**Kick-off memo: foldable mini camera quadcopter**

Our toy customers want a first drone that a beginner can carry in a pouch, unfold, fly and film with. We are a moulder of plastic toys with our own board assembly line, and we plan 500,000 a year. It sells at the cheap end, so cost decides every close call.

**Use**
- It flies indoors and outdoors in calm, dry weather, at 0 to 40 °C.
- One charge must give seven minutes of hover.
- Flying mass is at most 120 g. It must also carry four clip-on propeller guards, 8 g the set.
- With guards on and a charged battery, full thrust must be at least a quarter more than the weight.
- Folded, propellers included, it must fit a pouch of 150 x 120 x 60 mm.
- It unfolds by hand without tools. It must stay open in flight and stay folded in the pouch.
- The user sees live VGA video on a phone. The forward view can be set before flight anywhere from level to straight down, and a second view always looks straight down.
- The battery is swapped without tools and charged outside the aircraft, from a standard micro-USB B plug.
- Beginners crash. A fall from 1 m onto grass must not break it.
- It must pass EN 71-1 toy safety.

**Our limits**
- The tool room can build and maintain at most three moulds with moving side cores for this product.
- Assembly is by hand, with electric screwdrivers and soldering irons. We have no plastic welding equipment.

---

**What seven minutes and a quarter more thrust ask for**

I plan on 90 g flying mass, 98 g with guards, which weighs 0.96 N. The brief then needs 1.2 N of thrust. I size each rotor for 0.35 N, 1.4 N in all.

A 3.7 V, 450 mAh pouch cell holds 1.67 Wh. At an estimated 12.5 W in hover, reckoned at 103 g in case the pieces come out heavy, that lasts 8 minutes to empty, so seven minutes leaves little in reserve.

That power budget needs large, slow propellers. Mine sweep 107.6 mm: blade pins 6.3 mm from the axis and blades 47.5 mm long. Direct-driven 55 mm propellers would need about twice the ideal power for the same thrust, and the cell would be flat in under five minutes. Putting the large propeller straight on a small motor fails too: 2.3 mN m of hover torque at 0.7 mN m per ampere is 3.3 A a motor, 13 A in all. So the drive is geared.

**Two storeys of arms**

Four arms, each 75 mm from hinge to rotor, must fold beside a body 120 mm long. In one plane, the second pair would lie outside the first. The folded rear pods already measure 82 mm across. With a 12 mm arm outside each rear arm, the front pods would reach about 106 mm, which leaves 7 mm a side for the blades, and the body would have to grow about 24 mm wider to carry the outer hinges.

I put the front arms 22 mm above the rear ones. A rear arm's hub screw ends 21.5 mm above the arm's underside, so the front pair folds over it. The front arms turn 114° rearward and the rear arms 117° forward. The front arm covers carry legs to the ground, and the tail stands on two feet under the body.

**A motor lying in each arm**

An upright motor needs 16.5 mm for its can and 4.6 mm for its shaft, against a pod height of 14.5 mm. Both storeys would grow by 6.6 mm and the folded height would go from 52 to 65 mm. So a 7 mm coreless brushed motor lies along the arm, and an 8-tooth pinion drives a 36-tooth crown gear at right angles, 4.5 to 1.

With 85% gear efficiency the rotor gets 0.7 x 4.5 x 0.85 = 2.7 mN m per ampere. Full throttle at 8,300 rpm needs an estimated 3.2 mN m, about 1.3 A with friction. The controller limits each motor to 2 A, because a stalled winding would pass 3.7 / 0.65 = 5.7 A.

The crown gear and propeller spindle are one acetal moulding, and the pinion is nylon. A 1.47 mm steel shaft runs in a lower sintered bush and the spindle's 3.9 mm journal in an upper one. Thrust passes from the gear's shoulder into the upper bush, then the nylon carrier, then the arm shell. Six vents above the motor and four below are meant to let its heat out.

**Hinges that also hold the body together**

The lower body and top cover meet on a stepped seam, at 41 mm over the front arms, 31 mm at the waist and 19 mm over the rear arms. Each arm can then drop onto a hollow post from above, and the mould's core forms the arm windows without a slide. A 1.7 mm screw rises through each post into the top cover. Four hinge screws and two at the nose join the two body halves.

A nylon ring on each arm's eye has two lobes that snap past ribs in the top cover. They overlap by 0.35 mm. I estimate 37 mN m to break out and 18 mN m pressing the arm onto its stop. The rotor's reaction is 3.2 mN m at full throttle and 5.1 mN m at the current limit, so on these estimates it cannot fold an arm.

Thrust bends the arm root by only 0.35 N x 75 mm = 26 mN m. Crashes are what size it: the shell and cover form a closed box 12 mm wide, with the shell's flanks thickened to 1.7 mm near the root.

**Propellers that give way**

Each blade swings freely on a hub pin. Spin straightens it, an obstacle knocks it back, and it lies along the arm in the pouch. The cap seats on the hub's middle boss, so the screw cannot pinch the blades. Blades are polypropylene, with edges 0.55 mm thick.

**A battery that slides in at the tail**

A cell on a plug behind a screwed door would need a tool. Instead a cased pack, 70 x 28 x 11.6 mm, slides into a tunnel under the deck and latches by a moulded leaf with a thumb pad. The case holds the micro-USB socket, charger and protection board.

Two bronze leaves in the deck press on the pack's brass terminals. I want 2 to 3 N on each. The terminal is 6.98 mm away, and 7.18 mm once the leaves have pushed the pack back through the latch's 0.2 mm of play. With its first bend at 50° a leaf would reach only 7.03 mm and lose touch. So the press tool forms the bend at 58°. The free leaf then reaches 7.91 mm, and the terminal holds it back by 0.73 mm. At an estimated 3.6 N/mm that is 2.6 N. The model shows the leaf as the pack presses it, at about 50°, so the press tool must be cut to the 58° and not to the model.

**Two views and the boards**

The nose camera's housing turns 90° on 4 mm trunnions, held half by the lower body and half by the belly cover. Foam pads, squeezed by about a third, keep its angle. The second camera sits in the belly cover under the video board. A servo for tilt would add cost and mass that the brief does not ask for.

The flight board lies on the deck, its power switch under a tongue moulded into the top cover. Two leads from each motor leave at the arm's eye and reach the board in a slack loop. The video board has a four-core lead with a plug at each end, and each camera has a flat lead.

**Moulds, line and service**

At 500,000 a year every plastic piece is injection moulded. Body and arms are ABS, with general walls of 0.9 to 1.1 mm. Only the battery case and the gear carrier need side cores. Contacts and terminals are stamped. Motors, bushes, cameras, cell and screws are bought.

Gearboxes go together first and are closed into the arms. Deck, flight board and lamps go into the lower body, and the belly cover follows with both cameras already connected. Arms drop onto their posts, their leads are soldered, and the top cover closes everything. Propellers and pack come last. Joints are screws, snaps, presses, solder and glue. A blade or hub changes with one screw, and a motor needs the top cover off, the arm opened and two joints unsoldered.

**Check against the brief**

- **Hover time:** to be tested. I estimate about 9 minutes to empty at 90 g, but only 8 at 103 g. With guards, at 111 g and 14 W, it is about 7, so the pack needs a larger cell or the aircraft less mass.
- **Mass:** met, 90 g planned, and about 103 g if every piece comes out as heavy as drawn, 111 g with guards, against 120 g.
- **Thrust with guards:** to be tested. The estimated 0.35 N a rotor would give 1.4 / 0.96 = 1.46 times the weight at 3.6 V. The motor fuses drop 0.05 V and take about 2% of the thrust, which leaves 1.37 / 0.96 = 1.43, but only 1.26 at the higher mass. It falls as the cell empties, and the test must be made with the fuses fitted. At 103 g, 111 g with guards, that leaves almost no margin over 1.25, so pieces must lose mass or the motors gain power.
- **Folded size:** met, about 131 x 99 x 52 mm with the blades laid back, against 150 x 120 x 60 mm. The rear blades set the width.
- **Folding by hand, staying put:** expected from the estimated detent torques, to be tested. Blades must be laid back first and the rear arms folded before the front ones. Dry nylon could raise the break-out to about 70 mN m, still under 1 N at the pod. The ring's creep at 40 °C has to be worked out.
- **Views:** the 90° tilt and the fixed view are met; live video is to be tested.
- **Battery swap and charging plug:** the form is met. Contact pressure is an estimated 2.6 N, to be measured.
- **Fall from 1 m:** to be tested. I estimate that the arm root yields at about 32 N on the pod. The fall brings 0.09 x 9.81 x 1 = 0.88 J, which needs 28 mm of give at that force, so a hard floor may break an arm. At 103 g it is 32 mm. The give of arm, leg and turf has to be reckoned before release, and the root thickened if it falls short.
- **EN 71-1, and flight at 0 to 40 °C:** to be tested. The cell's sag at 0 °C and the winding's heat at 40 °C must be calculated first.
- **Side-core moulds:** met, two of three, with several cavities in the gear carrier's mould.
- **Hand assembly without welding:** met.
- **Cost:** not costed; to be priced before release.

Other points remain open. The gearboxes are unsealed and may need meshed vents, the 2 A stall limit depends on firmware, and pulling the pack is the user's only hard power break. With firmware alone, a hung program could let a jammed motor burn in its arm, and a child would have to reach between the turning rear propellers for the pack. So the flight board carries a watchdog chip. When the program's pulse is missing for 0.1 s, the chip pulls all four motor transistors off and restarts the controller, which starts with the motors off.

Each motor also has a 2 A fuse, for a transistor that fails closed on a jammed motor and passes over 5 A. Whether the fuse opens before the winding burns is to be tested. If the motor is free, it draws too little to open the fuse, and its propeller turns until the pack is pulled. That hazard stays open: the flight board still lacks a transistor in the motors' common supply that cuts any current the controller did not order. Chip and fuses add cost.

design.py (build123d, millimetres) builds the pieces and their assembly, and ends with product, the parts list, where each made piece names the folder of its shop programs. Its other words: bodies: what moves as one, the first standing still; joins: how the copies of a body hold; joints: a tree, each at 0 in the pose drawn; after: joints that move first; holds_by: the pair that keeps a setting, or hand, or load; stops: copies that meet at the end of a range; couples: gears, screws, belts and cables; followers: pushed along until they touch; cables: drawn only; order: each copy with the way it comes from, and how far; show: about six seconds of the product at work; comes_out: pulls right out; bends: pressed aside as the other moves; limbs: a latch, tab or flap that bends as part of its piece; yearly: how many are made in a year; spec: the ratings, loads, sizes and flows of such a product; drives: what moves each axis; tools: tool points with their payload; balances: it walks, flies, swims or balances. Part 1 of 3:

FILE: design.py
"""E88 folding camera quadcopter. z is up, the nose points to -y, and +x is the aircraft's left."""

import functools
import math

from build123d import *


# ---- all mouldings
WALL, HULL_WALL, HOOD_WALL, DECK_WALL, CAMERA_WALL, CASE_WALL = 0.9, 1.1, 1, 1.05, 1.05, 0.95
DRAFT = 1
LEAN, PIN_LEAN = math.tan(math.radians(DRAFT)), math.tan(math.radians(0.6))
SMALL_SCREW, SMALL_PILOT, SMALL_CLEAR, SMALL_HEAD, SMALL_BOSS = 1.4, 1.05, 1.6, 3, 3
BODY_SCREW, BODY_PILOT, BODY_CLEAR, BODY_HEAD, BODY_BOSS = 1.7, 1.35, 1.9, 3.5, 3.9
SHORT_SCREW_L, HUB_SCREW_L, BODY_SCREW_L = 4, 5, 9
LEAD_IN = 0.25
CRUSH = 0.1  # how far the ribs of a press seat stand into what they hold

# ---- axes
FRONT_PIVOT, REAR_PIVOT = (21.5, -17.5), (21.5, 43)
FRONT_ARM_Z, REAR_ARM_Z = 30.5, 8.5
FRONT_OPEN, REAR_OPEN = -26, 29.5
FRONT_FOLD, REAR_FOLD = 114, -117
CAMERA_Y, CAMERA_TILT = -42, 90

# ---- body: outlines are (x, y, corner radius) of the left half, from nose to tail
NOSE_Y, TAIL_Y = -60.3, 59.6
SHOULDER = [(0, -61.2, 42), (15.5, -58, 3.5), (25.7, -47.4, 3.5), (28.4, -26, 90), (28.7, -8.8, 1.8), (14, 2.6, 1.8)]
WING = [(14, 24.9, 1.8), (28.4, 37.6, 1.8), (26.8, 51, 2.5), (16.2, TAIL_Y, 1.8)]
SPINE_BASE = [(18.9, -7, 1.5), (18.4, 29, 40), (17.6, 51, 5), (14.6, TAIL_Y - 0.5, 1.6)]
SPINE_TOP = [(18.2, -6, 1.5), (17.5, 29, 40), (15.4, 46, 5), (11.2, 53.6, 1.6)]
SPINE_Z = (27.5, 49)
TAIL_TOP, TAIL_FALL, TAIL_BLEND = 44.7, 10, 4  # height, slope and radius where the roof meets the tail face
CROWN = [(-64, 44.8, 15.2), (-43, 46.8, 15.2), (-22, 47.5, 15), (-1, 47.6, 14.6), (20, 47.3, 14), (41, 46.3, 12.7), (62, 43.2, 10.4)]  # y, height, half width of the middle panel
CROWN_DROP, FLANK_X, FLANK_DROP = 0.6, 32, 5.4
WING_TOP = [(24, 31.5), (62, 30.4)]  # y, height beside the spine
WING_RIDGE_X, WING_SLOPE = 14, 0.38
FRONT_SEAM, WAIST_SEAM, REAR_SEAM = 41, 31, 19
WAIST_Y = (-1, 27.4)
SHOULDER_DEPTH, SHOULDER_CHAMFER = 9.5, 1.8
KEEL_Z, KEEL_END_Y, HULL_CHAMFER = 8, 41, 2
HULL_HALF = (17, 18.2)
BAY_Z, BAY_Y = 15.2, (-29.5, 17)
FLOOR_Z = BAY_Z + HULL_WALL
HULL_FRONT_Y = -38
CHIN_Z = 25.5
CHIN_LOW = [(11, -51.5, 3), (15.5, -46, 3), (15.5, -7, 1.5), (13, -5, 1.5)]
CHIN_HIGH = [(13.5, -55.8, 4), (19.8, -48.5, 4), (19.8, -6.5, 1.5), (16, -3.5, 1.5)]
NOSE_SCREW = (23.3, -38.4)
BUTTON_Y, BUTTON_D, BUTTON_GAP, BUTTON_NECK, BUTTON_ROOT_Y = 0.6, 8.4, 0.6, 3.6, 7.5
PLUNGER_Y, PLUNGER_D, PLUNGER_GAP = -0.5, 2.2, 0.3
LIGHT_Y, LIGHT_W = (11.5, 34), 4.2
TAIL_LIGHT_Z, TAIL_LIGHT_W = (33, 37.6), 13.2
WING_GROOVE_Y = (41.5, 43.5, 45.5)
GRILLE_Y, GRILLE_PITCH, GRILLE_DEPTH = (23, 44), 3.4, 1.6
NOTCH_Y, NOTCH_R = 58, 8.6
FOOT_X, FOOT_Y = 12.6, (48.5, 58)
RAIL_X, RAIL_Y = 12.6, ((17.6, 23), (46, 59))
LAMP_AT, LAMP_TURN, LAMP_Z = (16.6, -48.9), -43, 38
CHEEK_X, CHEEK_R, TILT_STOP_X = (10.6, 12.2), 4.6, 6.4

# ---- belly cover
BELLY_Z, BELLY_HALF, BELLY_CHAMFER = 5, 16.6, 1
BELLY_LENS_Y, BELLY_SCREW = -13.8, (13.4, 12.4)
BELLY_SLOTS = [(14.3, 2, [(-14.8, -8), (-1.8, 5)]), (11.4, 1.5, [(-16, -11), (-8.8, -3.8), (-1.2, 4.6)]), (8.4, 1.4, [(-22, -17), (-9.6, -3)])]  # x, width, spans in y
BELLY_RIB_Y, BELLY_RIB_PITCH = (-25, -1.5), 2.6
HOOK_X, HOOK_Y, HOOK_SLOT_W = 10.8, (-22.9, -18.9), 2.8
HOOK_BARB, HOOK_RAMP, HOOK_CATCH_Z = 0.6, 35, FLOOR_Z - 0.02
HOOK_SLOPE = math.tan(math.radians(HOOK_RAMP))
FLAT_LEAD_W, FLAT_LEAD_NOTCH = 5.4, 1.2
VIDEO_Z, VIDEO_X, VIDEO_Y = 10.4, 9.2, (-27, 10)
VIDEO_SCREWS = [(6.6, -24.4), (0, 7.2)]

# ---- nose camera, about its trunnion axis
CAMERA_HALF, CAMERA_SPAN, CAMERA_H, CAMERA_R = 9.6, (-10.2, 4.8), 6.5, 2
TRUNNION_D, KNOB_D, KNOB_X, KNOB_GROOVE = 4, 8, (13.4, 15.6), 0.5
MODULE_W, MODULE_T, BARREL_D, BARREL_L = 8, 2.8, 6.4, 2.8
CAMERA_PEG, CAMERA_PEG_D, CAMERA_BOSS = (7.2, -5.6), 1.2, 3.8
MODULE_SEAT = MODULE_W / 2 + 0.08  # to the ribs that clock a camera module by its edges
PAD_R, PAD_TAIL, PAD_T, PAD_CORNER = 5, 2.4, 1.5, 0.5

# ---- battery, deck and boards
PACK_HALF, PACK_Y, PACK_Z, PACK_SEAM = 14, (-10.5, 59.5), (16.4, 28), 22
PACK_CLIP_Y, PACK_WINDOW = (-3, 52), (15, 22, 22)  # window: width, length, middle in y
LATCH_Y, LATCH_Z, LATCH_W, LATCH_T, LATCH_BARB_Y, LATCH_CATCH = (36, 56.5), 12.4, 10, 1.6, 47.5, 0.9
LATCH_ROOT_Y, THUMB_Y, THUMB_Z = LATCH_Y[0] + LATCH_T + 0.3, 51.8, 10.2
LATCH_PLAY, LATCH_STOP_Y, LATCH_STOP_Z, PACK_STOP_X, PACK_PLAY = 0.2, 49, 15.5, 12, 0.1
LATCH_RAKE = 0.4  # the barb's back follows the arc on which it swings about the pack's floor
CELL_SIZE, CELL_Y, CELL_PAD = (25, 35, 7), 7.5, (10, 16, 4)
BULKHEAD_H, CELL_RIB_H, CELL_RIB_Y = 4.8, 3.8, CELL_Y + CELL_SIZE[1] + 0.2
GUARD_X, GUARD_Y, GUARD_Z = 11.6, (-9.3, 6.2), 18.6
TERMINAL_X, TERMINAL_Y, TERMINAL_W, TERMINAL_T = 8.5, -7.6, 4.6, 0.5
TUNNEL_HALF, TUNNEL_TOP, ARCH_TOP = 14.3, 28.3, 25.2
DECK_Y, DECK_NOSE_Y, DECK_NOSE_W = (-14.6, 54.5), -21, 18
DECK_FRONT_SCREW, DECK_REAR_SCREW = (6.5, -18.4), (17.2, 33.6)
DECK_HOLE_X, DECK_HOLE_Y, DECK_HOLE_D = (-9, 0, 9), (33.5, 43.5), 4.8
BOARD_T, BOARD_CORNER, TAIL_HOLE, WIRE_HOLE = 0.8, 1, 1.3, 0.8
BOARD_Z, BOARD_X, BOARD_Y = 32, 12.5, (-21, 31)
BOARD_SCREWS, BOARD_PEG, BOARD_REST = [(-9.3, -4.2), (9.3, 24)], (-8, 21.5), (9.3, -4.2)
BAROMETER_AT, BAROMETER_SIZE = (7.6, 15.2), (2.5, 2, 0.95)
WATCHDOG_AT, WATCHDOG_SIZE = (-8.5, 6), (2.9, 1.6, 1.1)
FUSE_AT, FUSE_SIZE = [(7.2, -8.6), (5, 29.2)], (3.2, 1.6, 0.6)  # beside the pads of the front and the rear motor, on the left
FOAM_W, FOAM_T, FOAM_SQUEEZE = 6, 6, 0.9
FOAM_Z = BOARD_Z + BOARD_T + BAROMETER_SIZE[2] - FOAM_SQUEEZE
SWITCH_W, SWITCH_BODY_H, SWITCH_H, SWITCH_KEY_D, SWITCH_TRAVEL = 6, 3.5, 5, 3.5, 0.25
SWITCH_TOP = BOARD_Z + BOARD_T + SWITCH_H
CONTACT_T, CONTACT_W, CONTACT_TIP_W, CONTACT_TAIL_W, CONTACT_R = 0.25, 4.6, 1.4, 1, 0.9
CONTACT_NECK_W, CONTACT_BARB, CONTACT_BITE, KEEPER_H = 2.4, 0.8, 0.04, 1.8
CONTACT_Y, CONTACT_SLOT_Y = DECK_Y[0] + 0.02, (DECK_Y[0], DECK_Y[0] + CONTACT_T + 0.04)
CONTACT_BENDS, CONTACT_LEGS = (50, -90), (4.1, 7.9, 1)  # drawn as the pack presses it; the press tool forms the first bend at 58 degrees

# ---- arm, about its rotor axis: x runs outward, z = 0 is the cover's underside
ARM_L, ARM_CRANK, CRANK_TURN = 74.8, 5.7, 137
ARM_HALF, ARM_H, ROOT_Z = 6, 11.2, (3.5, 10.2)
EYE_R, EYE_BORE, EYE_ROOF = 4.7, 4.2, 2.9
STEP_X, STEP_RUN, STEP_SKEW, TOP_STEP_X = -50.8, 3.2, 25, -52.5
POD_R, TIP_X, TIP_R, EGG_H, POD_SHOULDER, POD_H, POD_TOP_R = 10.5, 7.7, 6, 8.8, 13.3, 14.5, 8.7
ARM_SCREW_X, NECK_SCREW, TIP_SCREW_X = (-32, -61.2), (-10, 6.3), 11.3
SCREW_SEAT, LUG_R = 1.1, 2.3
ROOT_WALL, ROOT_WALL_X = 1.7, (-71, -50)
VENT_SIZE, TOP_VENT_X, TOP_VENT_Y, LOW_VENT_X, LOW_VENT_Y = (3, 1.9), (-13.4, -18.6, -23.8), 2.4, (-13.8, -20.6), 1.9
GUARD_HOOK, GUARD_NOTCH = (-2.2, 5.2), (12.5, 4.4, 1.3)  # notch: from x, width, depth
DIMPLE_D, DIMPLE_DEPTH, POD_DIMPLE, ROOT_DIMPLE = 1.4, 0.2, (-6.2, 0), (-69, 1.4)
LEG_ROOT = [(3.2, -5.4, 1.2), (9.5, -4.2, 2.6), (9.5, 4.2, 2.6), (3.2, 5.4, 1.2)]
LEG_FOOT = [(4.6, -3.1, 1.2), (8.8, -2.6, 1.8), (8.8, 2.6, 1.8), (4.6, 3.1, 1.2)]
RING_T, RING_R, LOBE_R, LOBE_D, LOBE_TURN, PEG_R, PEG_D = 1.8, 4.2, 4.95, 1.4, 58, 3.15, 1
BAND_T, RING_SLOT_W, RING_SLOT_TURN, RING_PLAY, PEG_L, PEG_TRAVEL = 0.65, 0.8, 72, 0.1, 1.5, 0.35
DETENT_R, DETENT_D, DETENT_LEAD = 4.6, 1.5, 7  # to the ribs' tips, their width, and the degrees from a lobe at rest to its rib

# ---- drive, in the arm's coordinates
MOTOR_D, MOTOR_L, MOTOR_SHAFT_D, MOTOR_SHAFT_L = 7, 16.5, 0.8, 4.6
MOTOR_X, MOTOR_Z = -10.2, 5.6
CELL_VOLTS, MOTOR_OHMS, MOTOR_LIMIT = 3.7, 0.65, 2  # the winding alone would pass 5.7 A; the controller holds it to 2
MODULE, PINION_TEETH, CROWN_TEETH, PINION_SHIFT, BACKLASH = 0.4, 8, 36, 0.3, 0.16  # the backlash comes off the crown's teeth
RATIO = CROWN_TEETH / PINION_TEETH
PINION_D, PINION_L, PINION_BORE = MODULE * (PINION_TEETH + 2 + 2 * PINION_SHIFT), 4.2, 0.75
CROWN_R, CROWN_TIP, CROWN_ROOT = (7, 8), 1.35, 2.35  # tip and root above the motor's axis
WEB_HOLE_R, WEB_HOLE_D = 4.8, 3
CUP_R, CUP_WALL, CUP_Z, SLEEVE_D, SLEEVE_END = 9.15, 0.75, (1.7, 12.4), 8.8, -24
NECK_D, NECK_TOP, COLLAR_D, COLLAR_TOP = 7, 14, 7.8, 13.3
SPINDLE_D, SPINDLE_FLATS, SPINDLE_Z = 3.5, 2.8, (14.8, 18.5)
JOURNAL_D, JOURNAL_CORE, END_FLOAT = 3.9, 1.3, 0.12  # the gear stands as it runs, lifted against its upper bush, with the float below
AXLE_D, AXLE_L, AXLE_Z, AXLE_CHAMFER = 1.47, 8, 0.3, 0.15
LOW_BUSH, LOW_BUSH_Z = (4, 2, 1.5), 1.7  # outside diameter, length, bore
TOP_BUSH, TOP_BUSH_Z = (6, 3, 4), 9.8
LID_TAB_W, LID_TAB_Y, LID_BARB, LID_CATCH_Z = 2.8, 8.1, 0.5, 5.5
LID_TAB_TOP = 6.4  # the crown's teeth pass over it

# ---- propeller
PIN_R, PIN_D, HUB_HALF = 6.3, 2.4, 3.2
HUB_PLATE_Z, BLADE_Z, CAP_Z, CAP_T = (17.1, 18.3), 19.2, 20.1, 1.2
CAP_CUP, CAP_SINK, HUB_BOSS_D = 0.7, 1, 5.3
HUB_SEAT = CAP_Z + CAP_T - CAP_SINK
BLADE_L, BLADE_EYE_R, BLADE_ROOT_T = 47.5, 2.9, 1.6
BLADE = [(2.4, 2.0, 2.0, 4, 1.2), (6, 4.4, 5, 12, 1.2), (9.5, 5.2, 7.4, 16, 1.15), (13.5, 5.3, 8.4, 18, 1.1), (19, 5.1, 7.9, 17, 1.05),
         (26, 4.8, 6.9, 15.5, 1), (33, 4.5, 5.9, 14, 0.95), (40.5, 4.2, 4.8, 12.5, 0.9), (48, 3.9, 3.8, 11, 0.85)]  # radius from the pin, leading and trailing width, pitch, thickness
BLADE_EDGE, BLADE_CAMBER = 0.55, 0.04
BLADE_SWING = (-115, 104)  # leading edge first, trailing edge first


# ---------------------------------------------------------------- outlines and drafted features
def polar(r, angle, centre=(0, 0)):
    return centre[0] + r * math.cos(math.radians(angle)), centre[1] + r * math.sin(math.radians(angle))


def both(point):
    """A place on the left and its twin on the right."""
    return [point, (-point[0], *point[1:])]


def corner(before, at, after):
    """The circle (x, y, r) that rounds a corner of an anticlockwise outline; r is negative in a hollow corner."""
    a, b = (Vector(*before[:2]) - Vector(*at[:2])).normalized(), (Vector(*after[:2]) - Vector(*at[:2])).normalized()
    centre = Vector(*at[:2]) + (a + b).normalized() * (at[2] / math.sin(math.radians(a.get_angle(b)) / 2))
    return centre.X, centre.Y, math.copysign(at[2], b.cross(a).Z)


def rounded(points):
    return [corner(points[k - 1], p, points[(k + 1) % len(points)]) for k, p in enumerate(points)]


def symmetric(half):
    return rounded(half + [(-x, y, r) for x, y, r in reversed(half) if x])


def oblong(half, y0, y1, r):
    return symmetric([(half, y0, r), (half, y1, r)])


def outline(circles, z=0, inside=0):
    """The face within a band that is drawn round the circles, set in by inside."""
    rims = [(Vector(x, y, z), r - inside) for x, y, r in circles]
    normals = []
    for (a, ra), (b, rb) in zip(rims, rims[1:] + rims[:1]):
        turn = math.atan2(b.Y - a.Y, b.X - a.X) - math.acos((ra - rb) / (b - a).length)
        normals.append(Vector(math.cos(turn), math.sin(turn)))
    edges = []
    for k, (centre, r) in enumerate(rims):
        first, last, (ahead, ahead_r) = normals[k - 1], normals[k], rims[(k + 1) % len(rims)]
        middle = Vector(last.Y - first.Y, first.X - last.X).normalized() * math.copysign(1, r)
        edges += [Edge.make_three_point_arc(centre + first * r, centre + middle * r, centre + last * r), Edge.make_line(centre + last * r, ahead + last * ahead_r)]
    return Face(Wire(edges))


def tiers(*levels):
    """A ruled loft through (circles, z, inside) levels."""
    return Solid.make_loft([outline(*level).outer_wire() for level in levels], ruled=True)


def drafted(circles, z0, z1, inside=0):
    """An outline that holds at z0 and draws in toward z1."""
    return tiers((circles, z0, inside), (circles, z1, inside + abs(z1 - z0) * LEAN))


def post(at, root, tip, d, lean=LEAN):
    """A boss, or the pin that cores a hole: d across at its tip, drafted toward its root."""
    base = Plane((*at, root), z_dir=(0, 0, tip - root))
    return Solid.make_cone(d / 2 + abs(tip - root) * lean, d / 2, abs(tip - root), base) if lean else Solid.make_cylinder(d / 2, abs(tip - root), base)


def pointed(at, root, tip, d):
    """A boss that enters a bore: d across behind its lead-in."""
    boss = post(at, root, tip, d, PIN_LEAN)
    return boss.chamfer(LEAD_IN, None, boss.faces().sort_by(Axis.Z)[-1 if tip > root else 0].edges())


def fin(xs, ys, root, tip, lean=LEAN):
    """A rib, or the steel that cores a slot: xs by ys at its tip, drafted toward its root."""
    (x0, x1), (y0, y1) = sorted(xs), sorted(ys)
    rims = [Wire.make_polygon([(x0 - g, y0 - g, z), (x1 + g, y0 - g, z), (x1 + g, y1 + g, z), (x0 - g, y1 + g, z)]) for z, g in ((root, abs(tip - root) * lean), (tip, 0))]
    return Solid.make_loft(rims, ruled=True)


def press_seat(d, depth, ribs):
    """The core of a seat that is open at z = 0: clear all round but for its crush ribs, each with a lead-in"""
    rib = Pos(d / 2 - CRUSH + 0.5, 0) * turned([(0, 0.1), (0.15, 0.1), (0.5, 0.7), (0.5, depth + 1), (0, depth + 1)])
    return post((0, 0), 0, depth, d + 0.12, PIN_LEAN) - [Rot(0, 0, 360 * k / ribs) * rib for k in range(ribs)]


def about(middle, width):
    return middle - width / 2, middle + width / 2


def across(profile, half=60):
    """A (y, z) profile drawn out along x."""
    return Solid.extrude(Face(Wire.make_polygon([(-half, y, z) for y, z in profile])), (2 * half, 0, 0))


def along(profile, ys):
    """An (x, z) profile drawn out along y."""
    return Solid.extrude(Face(Wire.make_polygon([(x, ys[0], z) for x, z in profile])), (0, ys[1] - ys[0], 0))


def turned(profile):
    """An (r, z) profile revolved about z."""
    return Solid.revolve(Face(Wire.make_polygon([(r, 0, z) for r, z in profile])), 360, Axis.Z)


def pair(shape):
    """A feature on the left and its mirror image on the right."""
    return [shape, shape.mirror(Plane.YZ)]


def flanks(shape):
    """A feature on both flanks of an arm."""
    return [shape, shape.mirror(Plane.XZ)]


# ---------------------------------------------------------------- body skin
HINGES = [(FRONT_PIVOT, FRONT_ARM_Z, FRONT_OPEN, FRONT_FOLD, FRONT_SEAM), (REAR_PIVOT, REAR_ARM_Z, REAR_OPEN, REAR_FOLD, REAR_SEAM)]
STOP_BEAD_D, STOP_BEADS = 3.4, [((11, -11.7), (12.6, 0.3)), ((4.2, -10.4), (9.8, 0.3))]  # along and across the open and the folded arm, from its pivot
POST_TOP, POST_SEAT, BOSS_END = 8.8, 2.5, 20  # above the arm's underside
SPIGOT_D, SPIGOT_L = 2.6, 0.9  # on each boss of the top cover, into its post


def below_seam():
    """All that lies under the stepped seam between the lower body and the top cover."""
    return across([(-90, -20), (90, -20), (90, REAR_SEAM), (WAIST_Y[1] + 0.2, REAR_SEAM), (WAIST_Y[1] - 0.2, WAIST_SEAM), (WAIST_Y[0] + 0.2, WAIST_SEAM), (WAIST_Y[0] - 0.2, FRONT_SEAM), (-90, FRONT_SEAM)])


@functools.cache
def crown(inside=0):
    """The roof line: a crowned middle panel, with a crease to each falling flank."""
    with BuildPart() as roof:
        for y, height, half in CROWN:
            top = height - inside
            with BuildSketch(Plane.XZ.offset(-y)):
                with BuildLine():
                    ThreePointArc((-half, top - CROWN_DROP), (0, top), (half, top - CROWN_DROP))
                    for side in (1, -1):
                        SagittaArc((side * half, top - CROWN_DROP), (side * FLANK_X, top - FLANK_DROP), side * 0.15)
                    Polyline((FLANK_X, top - FLANK_DROP), (FLANK_X, 0), (-FLANK_X, 0), (-FLANK_X, top - FLANK_DROP))
                make_face()
        loft()
    return roof.part


def wing_roof(inside):
    rims = []
    for y, height in WING_TOP:
        top = height - inside * 1.07
        low = top - WING_SLOPE * (FLANK_X - WING_RIDGE_X)
        rims.append(Wire.make_polygon([(x, y, z) for x, z in [(FLANK_X, 0), (FLANK_X, low), (WING_RIDGE_X, top), (-WING_RIDGE_X, top), (-FLANK_X, low), (-FLANK_X, 0)]]))
    return Solid.make_loft(rims, ruled=True)


def tail_face(z, inside=0):
    """The y of the leaning tail face at that height."""
    return SPINE_BASE[-1][1] - inside + (SPINE_TOP[-1][1] - SPINE_BASE[-1][1]) * (z - SPINE_Z[0]) / (SPINE_Z[1] - SPINE_Z[0])


def tail_blend(inside):
    """The side view within which the roof rounds into the tail face."""
    edge = (tail_face(TAIL_TOP) + 0.1, TAIL_TOP)
    side = [(NOSE_Y - 10, 0, 2), (tail_face(0) + 0.1, 0, 2), (*edge, TAIL_BLEND), (*polar(2 * (TAIL_Y + 5), 180 - TAIL_FALL, edge), 2)]
    return Solid.extrude(Plane.YZ.offset(-FLANK_X) * outline(rounded(side), inside=inside), (2 * FLANK_X, 0, 0))


@functools.cache
def hood(inside=0):
    """The top cover's skin; with inside, the room under it, which is open below."""
    past = 2 if inside else 0
    with BuildPart() as skin:
        add(drafted(symmetric(SHOULDER), FRONT_SEAM - past, SPINE_Z[1], inside - past * LEAN))
        add(tiers((symmetric(SPINE_BASE), REAR_SEAM - past, inside - 0.15), (symmetric(SPINE_BASE), SPINE_Z[0], inside), (symmetric(SPINE_TOP), SPINE_Z[1], inside)))
        add(crown(inside), mode=Mode.INTERSECT)
        add(tail_blend(inside), mode=Mode.INTERSECT)
        add(drafted(symmetric(WING), REAR_SEAM - past, WING_TOP[0][1] + 1, inside - past * LEAN) & wing_roof(inside))
    return skin.part


def shoulder(half, seam, inside):
    """A pair of shoulders under their seam, with a chamfered lower edge."""
    rim, low = symmetric(half), seam - SHOULDER_DEPTH
    foot = [(x, y, math.copysign(max(abs(r), SHOULDER_CHAMFER + 1.5), r)) for x, y, r in half]
    return tiers((symmetric(foot), low + inside, SHOULDER_CHAMFER + inside * 0.45), (rim, low + SHOULDER_CHAMFER + inside * 0.45, 0.25 + inside), (rim, seam + 2 * inside, inside))


@functools.cache
def hull(inside=0):
    """The lower body's skin; with inside, the room in it, which is open above."""
    edge, top = KEEL_Z + HULL_CHAMFER, FRONT_SEAM - SHOULDER_DEPTH + 0.3
    width = lambda z: HULL_HALF[0] + (HULL_HALF[1] - HULL_HALF[0]) * (z - edge) / (WAIST_SEAM - edge)
    with BuildPart() as skin:
        rim = oblong(width(top), HULL_FRONT_Y, KEEL_END_Y + 10, 1.5)
        add(tiers((oblong(HULL_HALF[0] - HULL_CHAMFER, BAY_Y[0] + 4, KEEL_END_Y + 6, 1.5), KEEL_Z + inside, inside * 0.45),
                  (oblong(HULL_HALF[0], BAY_Y[0] + 2.8, KEEL_END_Y + 9, 1.5), edge + inside * 0.45, inside),
                  (rim, top, inside), *([(rim, FRONT_SEAM + 2, inside - 0.2)] if inside else [])))
        add(across([(-50, 0), (-50, BAY_Z + inside), (BAY_Y[1] + inside, BAY_Z + inside), (BAY_Y[1] + 0.3 + inside, 0)]), mode=Mode.SUBTRACT)
        add(across([(KEEL_END_Y - 4, 0), (KEEL_END_Y - 4, KEEL_Z - 0.6 + inside), (KEEL_END_Y + 16, KEEL_Z + 2.4 + inside), (KEEL_END_Y + 16, 0)]), mode=Mode.SUBTRACT)
        add(tiers((symmetric(CHIN_LOW), CHIN_Z + inside, inside * 0.55), (symmetric(CHIN_HIGH), FRONT_SEAM - SHOULDER_DEPTH + 0.2 + inside, inside * 0.55)))
        add(shoulder(SHOULDER, FRONT_SEAM, inside))
        add(shoulder(WING, REAR_SEAM, inside))
    return skin.part


def arm_window(hinge):
    """The room that an arm's root sweeps through its shoulder; its two ends are the arm's stops."""
    pivot, z, angle, fold, seam = hinge
    hand = math.copysign(1, fold)
    edge = lambda turn, x, y: (Location(pivot, angle + turn) * Location((x + ARM_L, hand * (y - ARM_CRANK), 0))).position
    flank, eye = ARM_HALF - 0.03, lambda side: polar(EYE_R - 0.03, CRANK_TURN + side * 90, EYE)
    points = [edge(0, *EYE), edge(0, *eye(1)), edge(0, KNEE_X[0], -flank), edge(0, STEP_X, -flank), edge(fold / 2, STEP_X, 0), edge(fold, STEP_X - 6, flank), edge(fold, KNEE_X[1], flank), edge(fold, *eye(-1))]
    face = Face(Wire.make_polygon([(p.X, p.Y, z + ROOT_Z[0] - 0.3) for p in points][::int(hand)]))
    return Solid.extrude_taper(face, (0, 0, seam + 1 - z - ROOT_Z[0]), -DRAFT * 0.6)


def stop_beads(hinge, places):
    """A bead inside the wall at each end of an arm's window doubles the face of its stop"""
    pivot, z, angle, fold, seam = hinge
    hand = math.copysign(1, fold)
    return [(Location(pivot, angle + turn) * post((x, hand * y), z + 1, seam + 1, STOP_BEAD_D)) & hull(HULL_WALL / 2) for turn, (x, y) in zip((0, fold), places)]


def tail_opening():
    """The battery's mouth in the lower body, with the way for its latch."""
    return [fin((-TUNNEL_HALF, TUNNEL_HALF), (TAIL_Y - 3, TAIL_Y + 20), REAR_SEAM + 1, FLOOR_Z), fin((-NOTCH_R - 0.05, NOTCH_R + 0.05), (NOTCH_Y - 0.5, TAIL_Y + 20), REAR_SEAM + 1, KEEL_Z + 1)]


LAMP_PLACE = Location((*LAMP_AT, LAMP_Z), (0, 0, LAMP_TURN))


def lamp_notch():
    """The U that holds a nose lamp and lets its light out"""
    with BuildPart() as notch:
        with BuildSketch(Plane.YZ.offset(1)):
            Circle(1.52)
            Polygon((-1.52, 0), (1.52, 0), (1.6, FRONT_SEAM - LAMP_Z + 1), (-1.6, FRONT_SEAM - LAMP_Z + 1), align=None)
        extrude(amount=20)
    return LAMP_PLACE * notch.part


def camera_lead_hole():
    return fin((-2.8, 2.8), (-36.5, -31.4), CHIN_Z + 3, BAY_Z + 1.5)


def trunnion_seats():
    """Half in the lower body's cheeks and half in the belly cover's."""
    return pair(Solid.make_cylinder(TRUNNION_D / 2 + 0.1, CHEEK_X[1] - CHEEK_X[0] + 1, Plane((CHEEK_X[0] - 0.5, CAMERA_Y, BAY_Z), z_dir=(1, 0, 0))))


def body_screws():
    """Place of the screws that join the two body halves, on the left, and the z from which their heights are counted."""
    return [(NOSE_SCREW, FRONT_ARM_Z)] + [(pivot, z) for pivot, z, *_ in HINGES]


def lower_body_recesses():
    """Counterbores, pilots and grooves that open downward."""
    cuts = [post(at, z - 1, z + POST_SEAT, BODY_HEAD) for left, z in body_screws() for at in both(left)]
    cuts += [post(at, BELLY_Z + 1.9, BELLY_Z + 6.4, SMALL_PILOT, PIN_LEAN) for at in both(BELLY_SCREW)]
    for k in range(-3, 4):
        cuts.append(fin(about(k * GRILLE_PITCH, 2.3), (GRILLE_Y[0] + (2 if abs(k) == 3 else 0), GRILLE_Y[1]), KEEL_Z - 1, KEEL_Z + GRILLE_DEPTH))
    return cuts


@functools.cache
def make_lower_body():
    rear_floor = REAR_SEAM - SHOULDER_DEPTH + HULL_WALL / 2
    with BuildPart() as body:
        add(hull())
        add(hull(HULL_WALL), mode=Mode.SUBTRACT)
        add([twin for hinge, places in zip(HINGES, STOP_BEADS) for bead in stop_beads(hinge, places) for twin in pair(bead)])
        add(below_seam(), mode=Mode.INTERSECT)
        add(pair(arm_window(HINGES[0])) + pair(arm_window(HINGES[1])) + tail_opening(), mode=Mode.SUBTRACT)
        # hollow posts that reach through both bores of an arm's eye, each on a seat, and the two nose bosses
        for left, z in body_screws():
            for at in both(left):
                add(post(at, z + 1.4, z + ROOT_Z[0] - 0.05, BODY_HEAD + 2 * HULL_WALL + 1))
                add(pointed(at, z + 3, z + POST_TOP, BODY_BOSS))
        add(pair(fin((NOSE_SCREW[0], NOSE_SCREW[0] + 6), about(NOSE_SCREW[1], 3.2), FRONT_ARM_Z, FRONT_ARM_Z + POST_TOP - 2 * LEAD_IN) & hull(HULL_WALL / 2)))
        # grille pad, battery rails, latch catch and deck bosses
        add(fin((-12.2, 12.2), (GRILLE_Y[0] - HULL_WALL, GRILLE_Y[1] + HULL_WALL), KEEL_Z + 0.8, KEEL_Z + GRILLE_DEPTH + HULL_WALL))
        for y0, y1 in RAIL_Y:
            lead_in = across([(y0 - 1, 0), (y1 + 1, 0), (y1 + 1, FLOOR_Z - 1.2), (y1 - 3, FLOOR_Z + 0.4), (y0 - 1, FLOOR_Z + 0.4)])
            add(pair(fin(about(RAIL_X, HULL_WALL), (y0, y1), KEEL_Z + 0.6, FLOOR_Z) & lead_in & hull(HULL_WALL / 2)))
        add(fin((-6, 6), (LATCH_BARB_Y + LATCH_PLAY, LATCH_BARB_Y + 1.6), rear_floor - 0.5, LATCH_Z - 0.15))
        add([post(at, BAY_Z + 0.4, TUNNEL_TOP, SMALL_BOSS + 0.2) for at in both(DECK_FRONT_SCREW)])
        add([post(at, rear_floor + 0.2, FLOOR_Z, SMALL_BOSS + 0.2) for at in both(DECK_REAR_SCREW)])
        # under the floor: bosses for the belly cover, the upper cheeks and stop of the camera, the tail feet
        add([post(at, BAY_Z + 0.4, BELLY_Z + 2, SMALL_BOSS) for at in both(BELLY_SCREW)])
        cheek = Solid.make_loft([Wire.make_polygon([(CHEEK_X[0] - g, y0, z), (CHEEK_X[1] + g, y0, z), (CHEEK_X[1] + g, y1, z), (CHEEK_X[0] - g, y1, z)])
                                 for z, g, y0, y1 in ((BAY_Z, 0, CAMERA_Y - CHEEK_R, BAY_Y[0] + 0.4), (CHIN_Z + 0.4, 0.2, CAMERA_Y - CHEEK_R - 1.5, BAY_Y[0] - 5))], ruled=True)
        add(pair(cheek))
        add(fin((-3, 3), about(CAMERA_Y - 6.5, HULL_WALL), CHIN_Z + 0.4, BAY_Z + CAMERA_H + 0.03))
        foot = Solid.make_loft([Wire.make_polygon([(FOOT_X - t, y0, z), (FOOT_X + t, y0, z), (FOOT_X + t, y1, z), (FOOT_X - t, y1, z)])
                                for z, t, y0, y1 in ((rear_floor, 1.1, FOOT_Y[0], FOOT_Y[1] - 0.6), (0, 0.8, FOOT_Y[0] + 3, FOOT_Y[1] - 2.2))], ruled=True)
        add(pair(fillet_low(foot, 0.6)))
        # lamp cradles
        add(pair((LAMP_PLACE * fin((1.05, 2.05), (-2.8, 2.8), CHIN_Z - LAMP_Z, 2)) & hull(HULL_WALL / 2)))
        add(pair(lamp_notch()), mode=Mode.SUBTRACT)
        add(lower_body_recesses(), mode=Mode.SUBTRACT)
        add([post(at, z + POST_TOP + 0.1, z + POST_SEAT - 0.1, BODY_CLEAR, PIN_LEAN) for left, z in body_screws() for at in both(left)], mode=Mode.SUBTRACT)
        add([post(at, z + POST_TOP + 0.1, z + POST_TOP - SPIGOT_L - 0.1, SPIGOT_D + 0.1, PIN_LEAN) for left, z in body_screws() for at in both(left)], mode=Mode.SUBTRACT)
        add([post(at, z + 0.1, z - 4.2, SMALL_PILOT, PIN_LEAN) for left, z in ((DECK_FRONT_SCREW, TUNNEL_TOP), (DECK_REAR_SCREW, FLOOR_Z)) for at in both(left)], mode=Mode.SUBTRACT)
        add(trunnion_seats(), mode=Mode.SUBTRACT)
        with BuildSketch(Plane.XY.offset(KEEL_Z)):
            with Locations((0, NOTCH_Y)):
                Circle(NOTCH_R)
            for ys, places in (((24.8, 30.8), range(-2, 3)), ((33.4, 39), (-2, 0, 2))):
                with Locations([(k * GRILLE_PITCH, sum(ys) / 2) for k in places]):
                    Rectangle(1.5, ys[1] - ys[0])
        extrude(amount=2.9, mode=Mode.SUBTRACT)
        # openings in the floor for the leads, the video board's heat and the belly cover's hooks
        with BuildSketch(Plane.XY.offset(BAY_Z - 0.1)):
            with Locations((0, -24.6)):
                RectangleRounded(12, 7, 1)
            with Locations((0, -26.1)):
                RectangleRounded(18, 4, 1)
            with Locations((0, 0.6)):
                RectangleRounded(21, 28.6, 2)
            with Locations((0, -2)):
                RectangleRounded(24, 20, 2)
            with Locations((0, -17.4)):
                RectangleRounded(7.6, 5, 1)
            with Locations(both((HOOK_X - 0.85, sum(HOOK_Y) / 2))):
                Rectangle(1.8, HOOK_Y[1] - HOOK_Y[0] + 0.6)
        extrude(amount=HULL_WALL + 0.2, mode=Mode.SUBTRACT)
        add(camera_lead_hole(), mode=Mode.SUBTRACT)
    return body.part


def fillet_low(shape, r):
    return shape.fillet(r, shape.faces().sort_by(Axis.Z)[0].edges())


def detent_ribs(hinge):
    """For each end of the fold, two opposite ribs that the ring's lobes snap past, and a web that braces them and keeps the ring down"""
    pivot, z, angle, fold, _ = hinge
    hand = math.copysign(1, fold)
    turns = (angle + hand * (180 + LOBE_TURN + DETENT_LEAD), angle + fold + hand * (LOBE_TURN - DETENT_LEAD))
    top, r = z + ROOT_Z[1], DETENT_D / 2
    ribs = [post((DETENT_R + r, 0), SPINE_Z[1], top + 0.3, DETENT_D, PIN_LEAN), drafted([(-DETENT_R - r, 0, r), (-DETENT_R - 5, 0, r)], top + 12, top + 0.3, -0.2)]
    web = fin(about(0, 2 * DETENT_R + DETENT_D), about(0, WALL), SPINE_Z[1], top + RING_T + RING_PLAY, PIN_LEAN)
    return [Location(pivot, turn) * feature for turn in turns for feature in (*ribs, web)]


def battery_mouth():
    return fin((-TUNNEL_HALF, TUNNEL_HALF), (TAIL_Y - 3, TAIL_Y + 20), REAR_SEAM - 1, TUNNEL_TOP)


def tail_window():
    low, high = TAIL_LIGHT_Z
    return Solid.make_loft([Wire.make_polygon([(-w, y, low), (w, y, low), (w, y, high), (-w, y, high)]) for w, y in ((TAIL_LIGHT_W / 2, TAIL_Y - 8), (TAIL_LIGHT_W / 2, TAIL_Y + 1))], ruled=True)


@functools.cache
def make_top_cover():
    with BuildPart() as cover:
        add(hood())
        add(hood(HOOD_WALL), mode=Mode.SUBTRACT)
        add(below_seam(), mode=Mode.SUBTRACT)
        add([battery_mouth(), tail_window()], mode=Mode.SUBTRACT)
        # screw bosses, which are the upper ends of the arm posts, and the detent ribs
        bosses = [(at, z, crown if z == FRONT_ARM_Z else wing_roof) for left, z in body_screws() for at in both(left)]
        add([pointed(at, z + BOSS_END, z + POST_TOP, BODY_BOSS) & roof(HOOD_WALL / 2) for at, z, roof in bosses])
        add([pointed(at, z + POST_TOP, z + POST_TOP - SPIGOT_L, SPIGOT_D) for at, z, _ in bosses])
        inner = [twin for hinge in HINGES for rib in detent_ribs(hinge) for twin in pair(rib)]
        inner.append(post((0, PLUNGER_Y), SPINE_Z[1], SWITCH_TOP + PLUNGER_GAP, PLUNGER_D))
        # a cross of ribs carries the barometer's foam
        inner += [Location(BAROMETER_AT, turn) * fin(about(0, FOAM_W - 1), about(0, WALL), SPINE_Z[1], FOAM_Z + FOAM_T, PIN_LEAN) for turn in (0, 90)]
        add([feature & hood(HOOD_WALL / 2) for feature in inner])
        pilot_end = BODY_PILOT - 2 * PIN_LEAN * (BOSS_END - POST_TOP + SPIGOT_L)
        add([post(at, z + POST_TOP - SPIGOT_L - 0.1, z + BOSS_END, pilot_end, PIN_LEAN) & roof(HOOD_WALL + 0.1) for at, z, roof in bosses], mode=Mode.SUBTRACT)
        # the power button is a tongue of the cover, ahead of the light slot
        with BuildSketch(Plane.XY.offset(SPINE_Z[1])):
            for grow, mode in ((BUTTON_GAP, Mode.ADD), (0, Mode.SUBTRACT)):
                with Locations((0, BUTTON_Y)):
                    Circle(BUTTON_D / 2 + grow, mode=mode)
                    Rectangle(BUTTON_NECK + 2 * grow, BUTTON_ROOT_Y - BUTTON_Y, align=(Align.CENTER, Align.MIN), mode=mode)
            with Locations((0, sum(LIGHT_Y) / 2)):
                SlotOverall(LIGHT_Y[1] - LIGHT_Y[0], LIGHT_W, rotation=90)
        extrude(amount=-4, mode=Mode.SUBTRACT)
        for y in WING_GROOVE_Y:
            x = WING[1][0] + (WING[2][0] - WING[1][0]) * (y - WING[1][1]) / (WING[2][1] - WING[1][1])
            add(pair(along([(x + 1, REAR_SEAM + 2), (x - 0.3, REAR_SEAM + 2), (x - 0.45, 25.7), (x - 2, 26.5), (x - 2, 29), (x + 1, 29)], about(y, 0.9))), mode=Mode.SUBTRACT)
    return cover.part


@functools.cache
def make_top_lens():
    """A strip that fills the light slot, on a flange that is cemented under the cover."""
    middle, length = sum(LIGHT_Y) / 2, LIGHT_Y[1] - LIGHT_Y[0]
    with BuildPart() as lens:
        with BuildSketch(Plane.XY.offset(SPINE_Z[1])):
            with Locations((0, middle)):
                SlotOverall(length - 0.2, LIGHT_W - 0.2, rotation=90)
        extrude(amount=-6)
        add(crown(0.1), mode=Mode.INTERSECT)
        add(fin(about(0, LIGHT_W + 3), about(middle, length + 3), SPINE_Z[1] - 6, SPINE_Z[1], 0) & crown(HOOD_WALL + 0.03))
        add(crown(HOOD_WALL + 1.1), mode=Mode.SUBTRACT)
    return lens.part


TAIL_LEAN = math.degrees(math.atan2(SPINE_BASE[-1][1] - SPINE_TOP[-1][1], SPINE_Z[1] - SPINE_Z[0]))
TAIL_LENS_PLACE = Location((0, tail_face(sum(TAIL_LIGHT_Z) / 2, HOOD_WALL + 0.03), sum(TAIL_LIGHT_Z) / 2), (TAIL_LEAN - 90, 0, 0))


@functools.cache
def make_tail_lens():
    height = TAIL_LIGHT_Z[1] - TAIL_LIGHT_Z[0]
    with BuildPart() as lens:
        with BuildSketch():
            RectangleRounded(TAIL_LIGHT_W + 3, height + 2.4, 1)
        extrude(amount=-1.2)
        with BuildSketch():
            RectangleRounded(TAIL_LIGHT_W - 0.3, height - 0.3, 0.4)
        extrude(amount=0.5)
    return lens.part


# ---------------------------------------------------------------- belly cover and cameras
def belly(inside=0):
    rim, top = oblong(BELLY_HALF + 0.7, BAY_Y[0], BAY_Y[1] - 0.1, 2.8), BAY_Z + inside
    return tiers((rim, BELLY_Z + inside, 0.7 + BELLY_CHAMFER + inside * 0.45), (rim, BELLY_Z + BELLY_CHAMFER + inside * 0.45, 0.7 + inside), (rim, top, inside))


def belly_recesses():
    """Counterbores and grooves that open downward."""
    cuts = [post(at, BELLY_Z - 1, BELLY_Z + SCREW_SEAT, SMALL_HEAD) for at in both(BELLY_SCREW)]
    lens = post((0, BELLY_LENS_Y), BELLY_Z - 2, BELLY_Z + 2, BARREL_D + 3.6) + fin((-8, 8), about(BELLY_LENS_Y, 1), BELLY_Z + 2, BELLY_Z - 2)
    for k in range(-2, 3):
        cuts += (fin(about(k * BELLY_RIB_PITCH, 1.6), BELLY_RIB_Y, BELLY_Z - 1, BELLY_Z + 0.5) - lens).solids()
    return cuts


def over_tilt_stop():
    """The room above a stop rib's sloping back, through which the camera's corner swings."""
    return across([(CAMERA_Y, BELLY_Z + 3.4), (CAMERA_Y + CAMERA_H, BELLY_Z + 3.4), (BAY_Y[0] - 0.1, BAY_Z), (BAY_Y[0] - 0.1, BAY_Z + 1), (CAMERA_Y, BAY_Z + 1)], TILT_STOP_X + 1.5)


def hook_slots():
    """The two foremost slots, through which the hooks' barbs are cored."""
    x, catch = HOOK_X, HOOK_CATCH_Z
    ramp = along([(x - 1, 0), (x + 4, 0), (x + 4, catch + 4 * HOOK_SLOPE), (x - 1, catch - HOOK_SLOPE)], (HOOK_Y[0] - 1, HOOK_Y[1] + 1))
    return pair(fin((x, x + HOOK_SLOT_W - 0.2), (HOOK_Y[0] - 0.35, HOOK_Y[1] + 0.35), BELLY_Z - 1, catch + HOOK_BARB * HOOK_SLOPE + 0.1, PIN_LEAN) & ramp)


def flat_lead_notch():
    """The nose camera's flat lead enters the belly here"""
    return fin(about(0, FLAT_LEAD_W + 0.6), about(BAY_Y[0], 3), BAY_Z + 0.1, BAY_Z - FLAT_LEAD_NOTCH)


def belly_hooks():
    """The two snap hooks that hold the cover's front; their barbs' backs slope, so that a pull of about 8 N frees them"""
    x, catch = HOOK_X, HOOK_CATCH_Z + HOOK_BARB * HOOK_SLOPE
    return pair(along([(x - 1.25, BELLY_Z + 0.4), (x + HOOK_BARB, BELLY_Z + 0.4), (x + HOOK_BARB, catch + 0.4), (x - 0.1, catch + 1.8), (x - 1, catch + 1.8)], (HOOK_Y[0] - 1, HOOK_Y[1] + 1))
                & fin((x - 3, x + 3), HOOK_Y, BELLY_Z, catch + 2, PIN_LEAN))


@functools.cache
def make_belly_cover():
    floor = BELLY_Z + WALL / 2
    with BuildPart() as cover:
        add(belly())
        add(belly(WALL), mode=Mode.SUBTRACT)
        add(fin((-7.2, 7.2), (BELLY_RIB_Y[0] - 0.8, BELLY_RIB_Y[1] + 0.8), floor, BELLY_Z + 0.5 + WALL))
        add(post((0, BELLY_LENS_Y), floor, BELLY_Z - 1, BARREL_D + 1.8, 0.5))
        add(post((0, BELLY_LENS_Y), floor, BELLY_Z + BARREL_L - 0.8, BARREL_D + 1.9))
        add([post(at, floor, BELLY_Z + 2, SMALL_HEAD + 1.8) for at in both(BELLY_SCREW)])
        add([post(at, floor + 0.4, VIDEO_Z, SMALL_BOSS) for at in VIDEO_SCREWS])
        # two ribs clock the belly camera
        add([Pos(0, BELLY_LENS_Y) * rib for rib in flanks(fin(about(0, BARREL_D), (MODULE_SEAT, MODULE_SEAT + WALL), floor, BELLY_Z + BARREL_L + 0.8))])
        # lower cheeks of the nose camera, and two ribs that stop its tilt
        with BuildSketch(Plane.YZ.offset(CHEEK_X[0] - 0.3), mode=Mode.PRIVATE) as side:
            with BuildLine():
                Polyline((CAMERA_Y - CHEEK_R, BAY_Z), (BAY_Y[0] + 0.5, BAY_Z), (BAY_Y[0] + 1.1, BELLY_Z + 1.5), (CAMERA_Y + 6, BELLY_Z + 1.5), polar(CHEEK_R, 235, (CAMERA_Y - 0.1, BAY_Z - 0.3)))
                RadiusArc(polar(CHEEK_R, 235, (CAMERA_Y - 0.1, BAY_Z - 0.3)), (CAMERA_Y - CHEEK_R, BAY_Z), CHEEK_R + 1)
            make_face()
        plate = extrude(side.sketch, amount=3, mode=Mode.PRIVATE)
        add(pair(plate & fin((CHEEK_X[0] + 0.15, CHEEK_X[1] - 0.15), (CAMERA_Y - 10, 0), BAY_Z, BELLY_Z)))
        add(pair(fin(about(TILT_STOP_X, WALL), (CAMERA_Y + CAMERA_H + 0.05, BAY_Y[0] + 1.3), BAY_Z, BELLY_Z + 1.7) - belly(WALL / 2) - over_tilt_stop()))
        add(trunnion_seats(), mode=Mode.SUBTRACT)
        with BuildSketch(Plane.XY.offset(BELLY_Z - 0.1)):
            for x, width, spans in BELLY_SLOTS:
                for y0, y1 in spans:
                    with Locations(both((x, (y0 + y1) / 2))):
                        RectangleRounded(width, y1 - y0, 0.3)
        extrude(amount=2.2, mode=Mode.SUBTRACT)
        add(belly_hooks())
        add([*belly_recesses(), *hook_slots(), flat_lead_notch()], mode=Mode.SUBTRACT)
        add(post((0, BELLY_LENS_Y), BELLY_Z + 3, BELLY_Z - 1.1, BARREL_D + 0.1, 0), mode=Mode.SUBTRACT)
        add([post(at, BELLY_Z + 2.1, BELLY_Z, SMALL_CLEAR, 0) for at in both(BELLY_SCREW)], mode=Mode.SUBTRACT)
        add([post(at, VIDEO_Z + 0.1, VIDEO_Z - 3.8, SMALL_PILOT, PIN_LEAN) for at in VIDEO_SCREWS], mode=Mode.SUBTRACT)
    return cover.part


def camera_box(inside=0):
    box = drafted(oblong(CAMERA_HALF, *CAMERA_SPAN, CAMERA_R + 0.4), -inside, CAMERA_H - inside, inside - inside * LEAN)
    return box.fillet(CAMERA_R - inside * 0.9, box.faces().sort_by(Axis.Z)[-1].edges())


def camera_lead_notch():
    return fin(about(0, FLAT_LEAD_W + 0.2), about(CAMERA_SPAN[1], 3), -0.1, 2.6)


def camera_half(pegs):
    """Half of the nose camera's housing, split through the trunnions; z points away from the split."""
    lens_y = CAMERA_SPAN[0] + BARREL_L
    with BuildPart() as half:
        add(camera_box())
        add(camera_box(CAMERA_WALL), mode=Mode.SUBTRACT)
        with BuildSketch(mode=Mode.PRIVATE) as trunnion:
            (x0, x1), r = KNOB_X, KNOB_D / 2
            groove = [(x0 + 1.4, r), (x0 + 1.05, r - KNOB_GROOVE), (x0 + 0.7, r)]
            Polygon((CAMERA_HALF - 0.5, 0), (x1, 0), (x1 - 0.1, r - 1), (x1 - 0.4, r), *groove, (x0 + 0.2, r), (x0, TRUNNION_D / 2), (CAMERA_HALF - 0.5, TRUNNION_D / 2), align=None)
        add(pair(revolve(trunnion.sketch, Axis.X, 180, mode=Mode.PRIVATE)))
        # a rib on each side clocks the module, and carries a peg or its boss; ribs behind and ahead place it
        stand = fin((MODULE_SEAT, CAMERA_HALF), about(CAMERA_PEG[1], CAMERA_PEG_D + 0.2), CAMERA_H - 0.5, 0)
        add(pair((stand if pegs else stand + post(CAMERA_PEG, CAMERA_H - 0.5, 0, CAMERA_BOSS)) & camera_box(CAMERA_WALL / 2)))
        add(fin((-4, 4), (lens_y + MODULE_T + 0.1, lens_y + MODULE_T + 1.4), CAMERA_H - 0.5, 2.8))
        add(pair(fin(about(2.6, 1.3), (CAMERA_SPAN[0] + 0.6, lens_y - 0.05), CAMERA_H - 0.9, 3)))
        with BuildSketch(Plane.XZ.offset(-CAMERA_SPAN[0] - 1.5)):
            Circle(BARREL_D / 2 + 0.05)
        extrude(amount=2, mode=Mode.SUBTRACT)
        if pegs:
            add([post(at, 0.1, -2, CAMERA_PEG_D, 0) for at in both(CAMERA_PEG)])
        else:
            add([post(at, -0.1, CAMERA_H - CAMERA_WALL - 0.2, CAMERA_PEG_D, PIN_LEAN) for at in both(CAMERA_PEG)], mode=Mode.SUBTRACT)
            add(camera_lead_notch(), mode=Mode.SUBTRACT)
    return half.part


@functools.cache
def make_camera_top():
    return camera_half(pegs=False)


@functools.cache
def make_camera_bottom():
    return camera_half(pegs=True)


def foam_pad(length, width, thickness):
    with BuildPart() as pad:
        with BuildSketch():
            RectangleRounded(length, width, PAD_CORNER)
        extrude(amount=thickness)
    return pad.part


def make_friction_pad():
    """A horseshoe round the trunnion, stuck on the camera's side: the cheeks squeeze it by a third at every tilt"""
    with BuildPart() as pad:
        with BuildSketch() as horseshoe:
            for r, mode in ((PAD_R, Mode.ADD), (TRUNNION_D / 2, Mode.SUBTRACT)):
                with Locations((PAD_R, 0)):
                    SlotCenterToCenter(2 * PAD_R, 2 * r, mode=mode)
            with Locations((PAD_TAIL, 0)):
                Rectangle(3 * PAD_R, 3 * PAD_R, align=(Align.MAX, Align.CENTER), mode=Mode.INTERSECT)
            fillet(horseshoe.vertices().group_by(Axis.X)[-1], PAD_CORNER)
        extrude(amount=PAD_T)
    return pad.part

def make_camera_module():
    """A bought sensor with its lens barrel, which looks along -z from z = 0."""
    with BuildPart() as module:
        with Locations((0, 0, BARREL_L)):
            Box(MODULE_W, MODULE_W, MODULE_T, align=(Align.CENTER, Align.CENTER, Align.MIN))
        Cylinder(BARREL_D / 2, BARREL_L, align=(Align.CENTER, Align.CENTER, Align.MIN))
        Cone(2.2, 0.9, 0.7, align=(Align.CENTER, Align.CENTER, Align.MIN), mode=Mode.SUBTRACT)
    return module.part


# ---------------------------------------------------------------- arms; hand A has its eye on the left, hand B is its mirror image
EYE = (-ARM_L, ARM_CRANK)
CRANK_SIN, CRANK_COS = math.sin(math.radians(CRANK_TURN)), math.cos(math.radians(CRANK_TURN))
KNEE_X = tuple(-ARM_L + (side * EYE_R + (side * ARM_HALF - ARM_CRANK) * CRANK_COS) / CRANK_SIN for side in (-1, 1))
BEAM = [corner(polar(1, CRANK_TURN, (KNEE_X[0], -ARM_HALF)), (KNEE_X[0], -ARM_HALF, 5), (0, -ARM_HALF)), (-4, -ARM_HALF + 2, 2), (-4, ARM_HALF - 2, 2),
        corner((0, ARM_HALF), (KNEE_X[1], ARM_HALF, 3), polar(1, CRANK_TURN, (KNEE_X[1], ARM_HALF))), (*EYE, EYE_R)]
EGG = [(0, 0, POD_R - 0.4), (TIP_X, 0, TIP_R)]
NECK_SCREWS = [NECK_SCREW, (NECK_SCREW[0], -NECK_SCREW[1])]
ARM_SCREWS = [((ARM_SCREW_X[0], 0), 0), ((ARM_SCREW_X[1], 0), ROOT_Z[0]), *[(at, 0) for at in NECK_SCREWS], ((TIP_SCREW_X, 0), 0)]  # place, underside of the cover there
LEAD_OFFSET = 2.95
LEAD_WAY = Location(polar(LEAD_OFFSET, CRANK_TURN + 90, EYE), CRANK_TURN)


def under_step(outer_z, root_z, x=STEP_X, run=STEP_RUN):
    """All that lies under a face which steps, on the skew, from outer_z along the arm to root_z at its root."""
    profile = [(90, -40), (90, outer_z), (0, outer_z), (-run, root_z), (-60, root_z), (-60, -40)]
    return Location((x, 0), -STEP_SKEW) * along(profile, (-70, 70))


def under_rim(drop=0):
    return under_step(WALL - drop, ROOT_Z[0] + WALL - drop, STEP_X - 0.45 * drop)


@functools.cache
def arm_skin(inside=0):
    """An arm shell's skin; with inside, the room in it, which is open below."""
    low, r = WALL - 2 * inside, POD_R - inside
    with BuildPart() as skin:
        add(tiers((BEAM, low, inside), (BEAM, ARM_H + 0.5, inside + ARM_H * PIN_LEAN)))
        add(under_step(ARM_H - inside, ROOT_Z[1] - inside, TOP_STEP_X + inside * 0.4, 1.2), mode=Mode.INTERSECT)
        if not inside:
            fillet([e for e in skin.edges() if e.bounding_box().min.Z > ROOT_Z[1] - 0.01 and e.bounding_box().size.Y < 11], 0.5)
        add(drafted(EGG, low, EGG_H - inside, inside - (WALL - low) * LEAN))
        add(turned([(0, low), (r, low), (r - 0.2, POD_SHOULDER - 0.6 - inside * 0.6), (r - 0.8 + inside * 0.4, POD_SHOULDER - inside), (POD_TOP_R - inside, POD_SHOULDER - inside),
                    (POD_TOP_R - 0.05 - inside, POD_H - 0.3 - inside * 0.8), (POD_TOP_R - 0.35 - inside * 0.8, POD_H - inside), (0, POD_H - inside)]))
    return skin.part


def lug_reliefs():
    """Room in the shell's rim for the cover's neck lugs and for the motor leads."""
    return [post(at, 0, SCREW_SEAT + WALL, 2 * LUG_R + 0.1, 0) for at in NECK_SCREWS] + [LEAD_WAY * fin((0, 8), (-0.6, 0.6), ROOT_Z[0], ROOT_Z[0] + 3.6)]


def dimple(at, z, way):
    return post(at, z - way * 0.1, z + way * DIMPLE_DEPTH, DIMPLE_D - 2 * DIMPLE_DEPTH, 1)
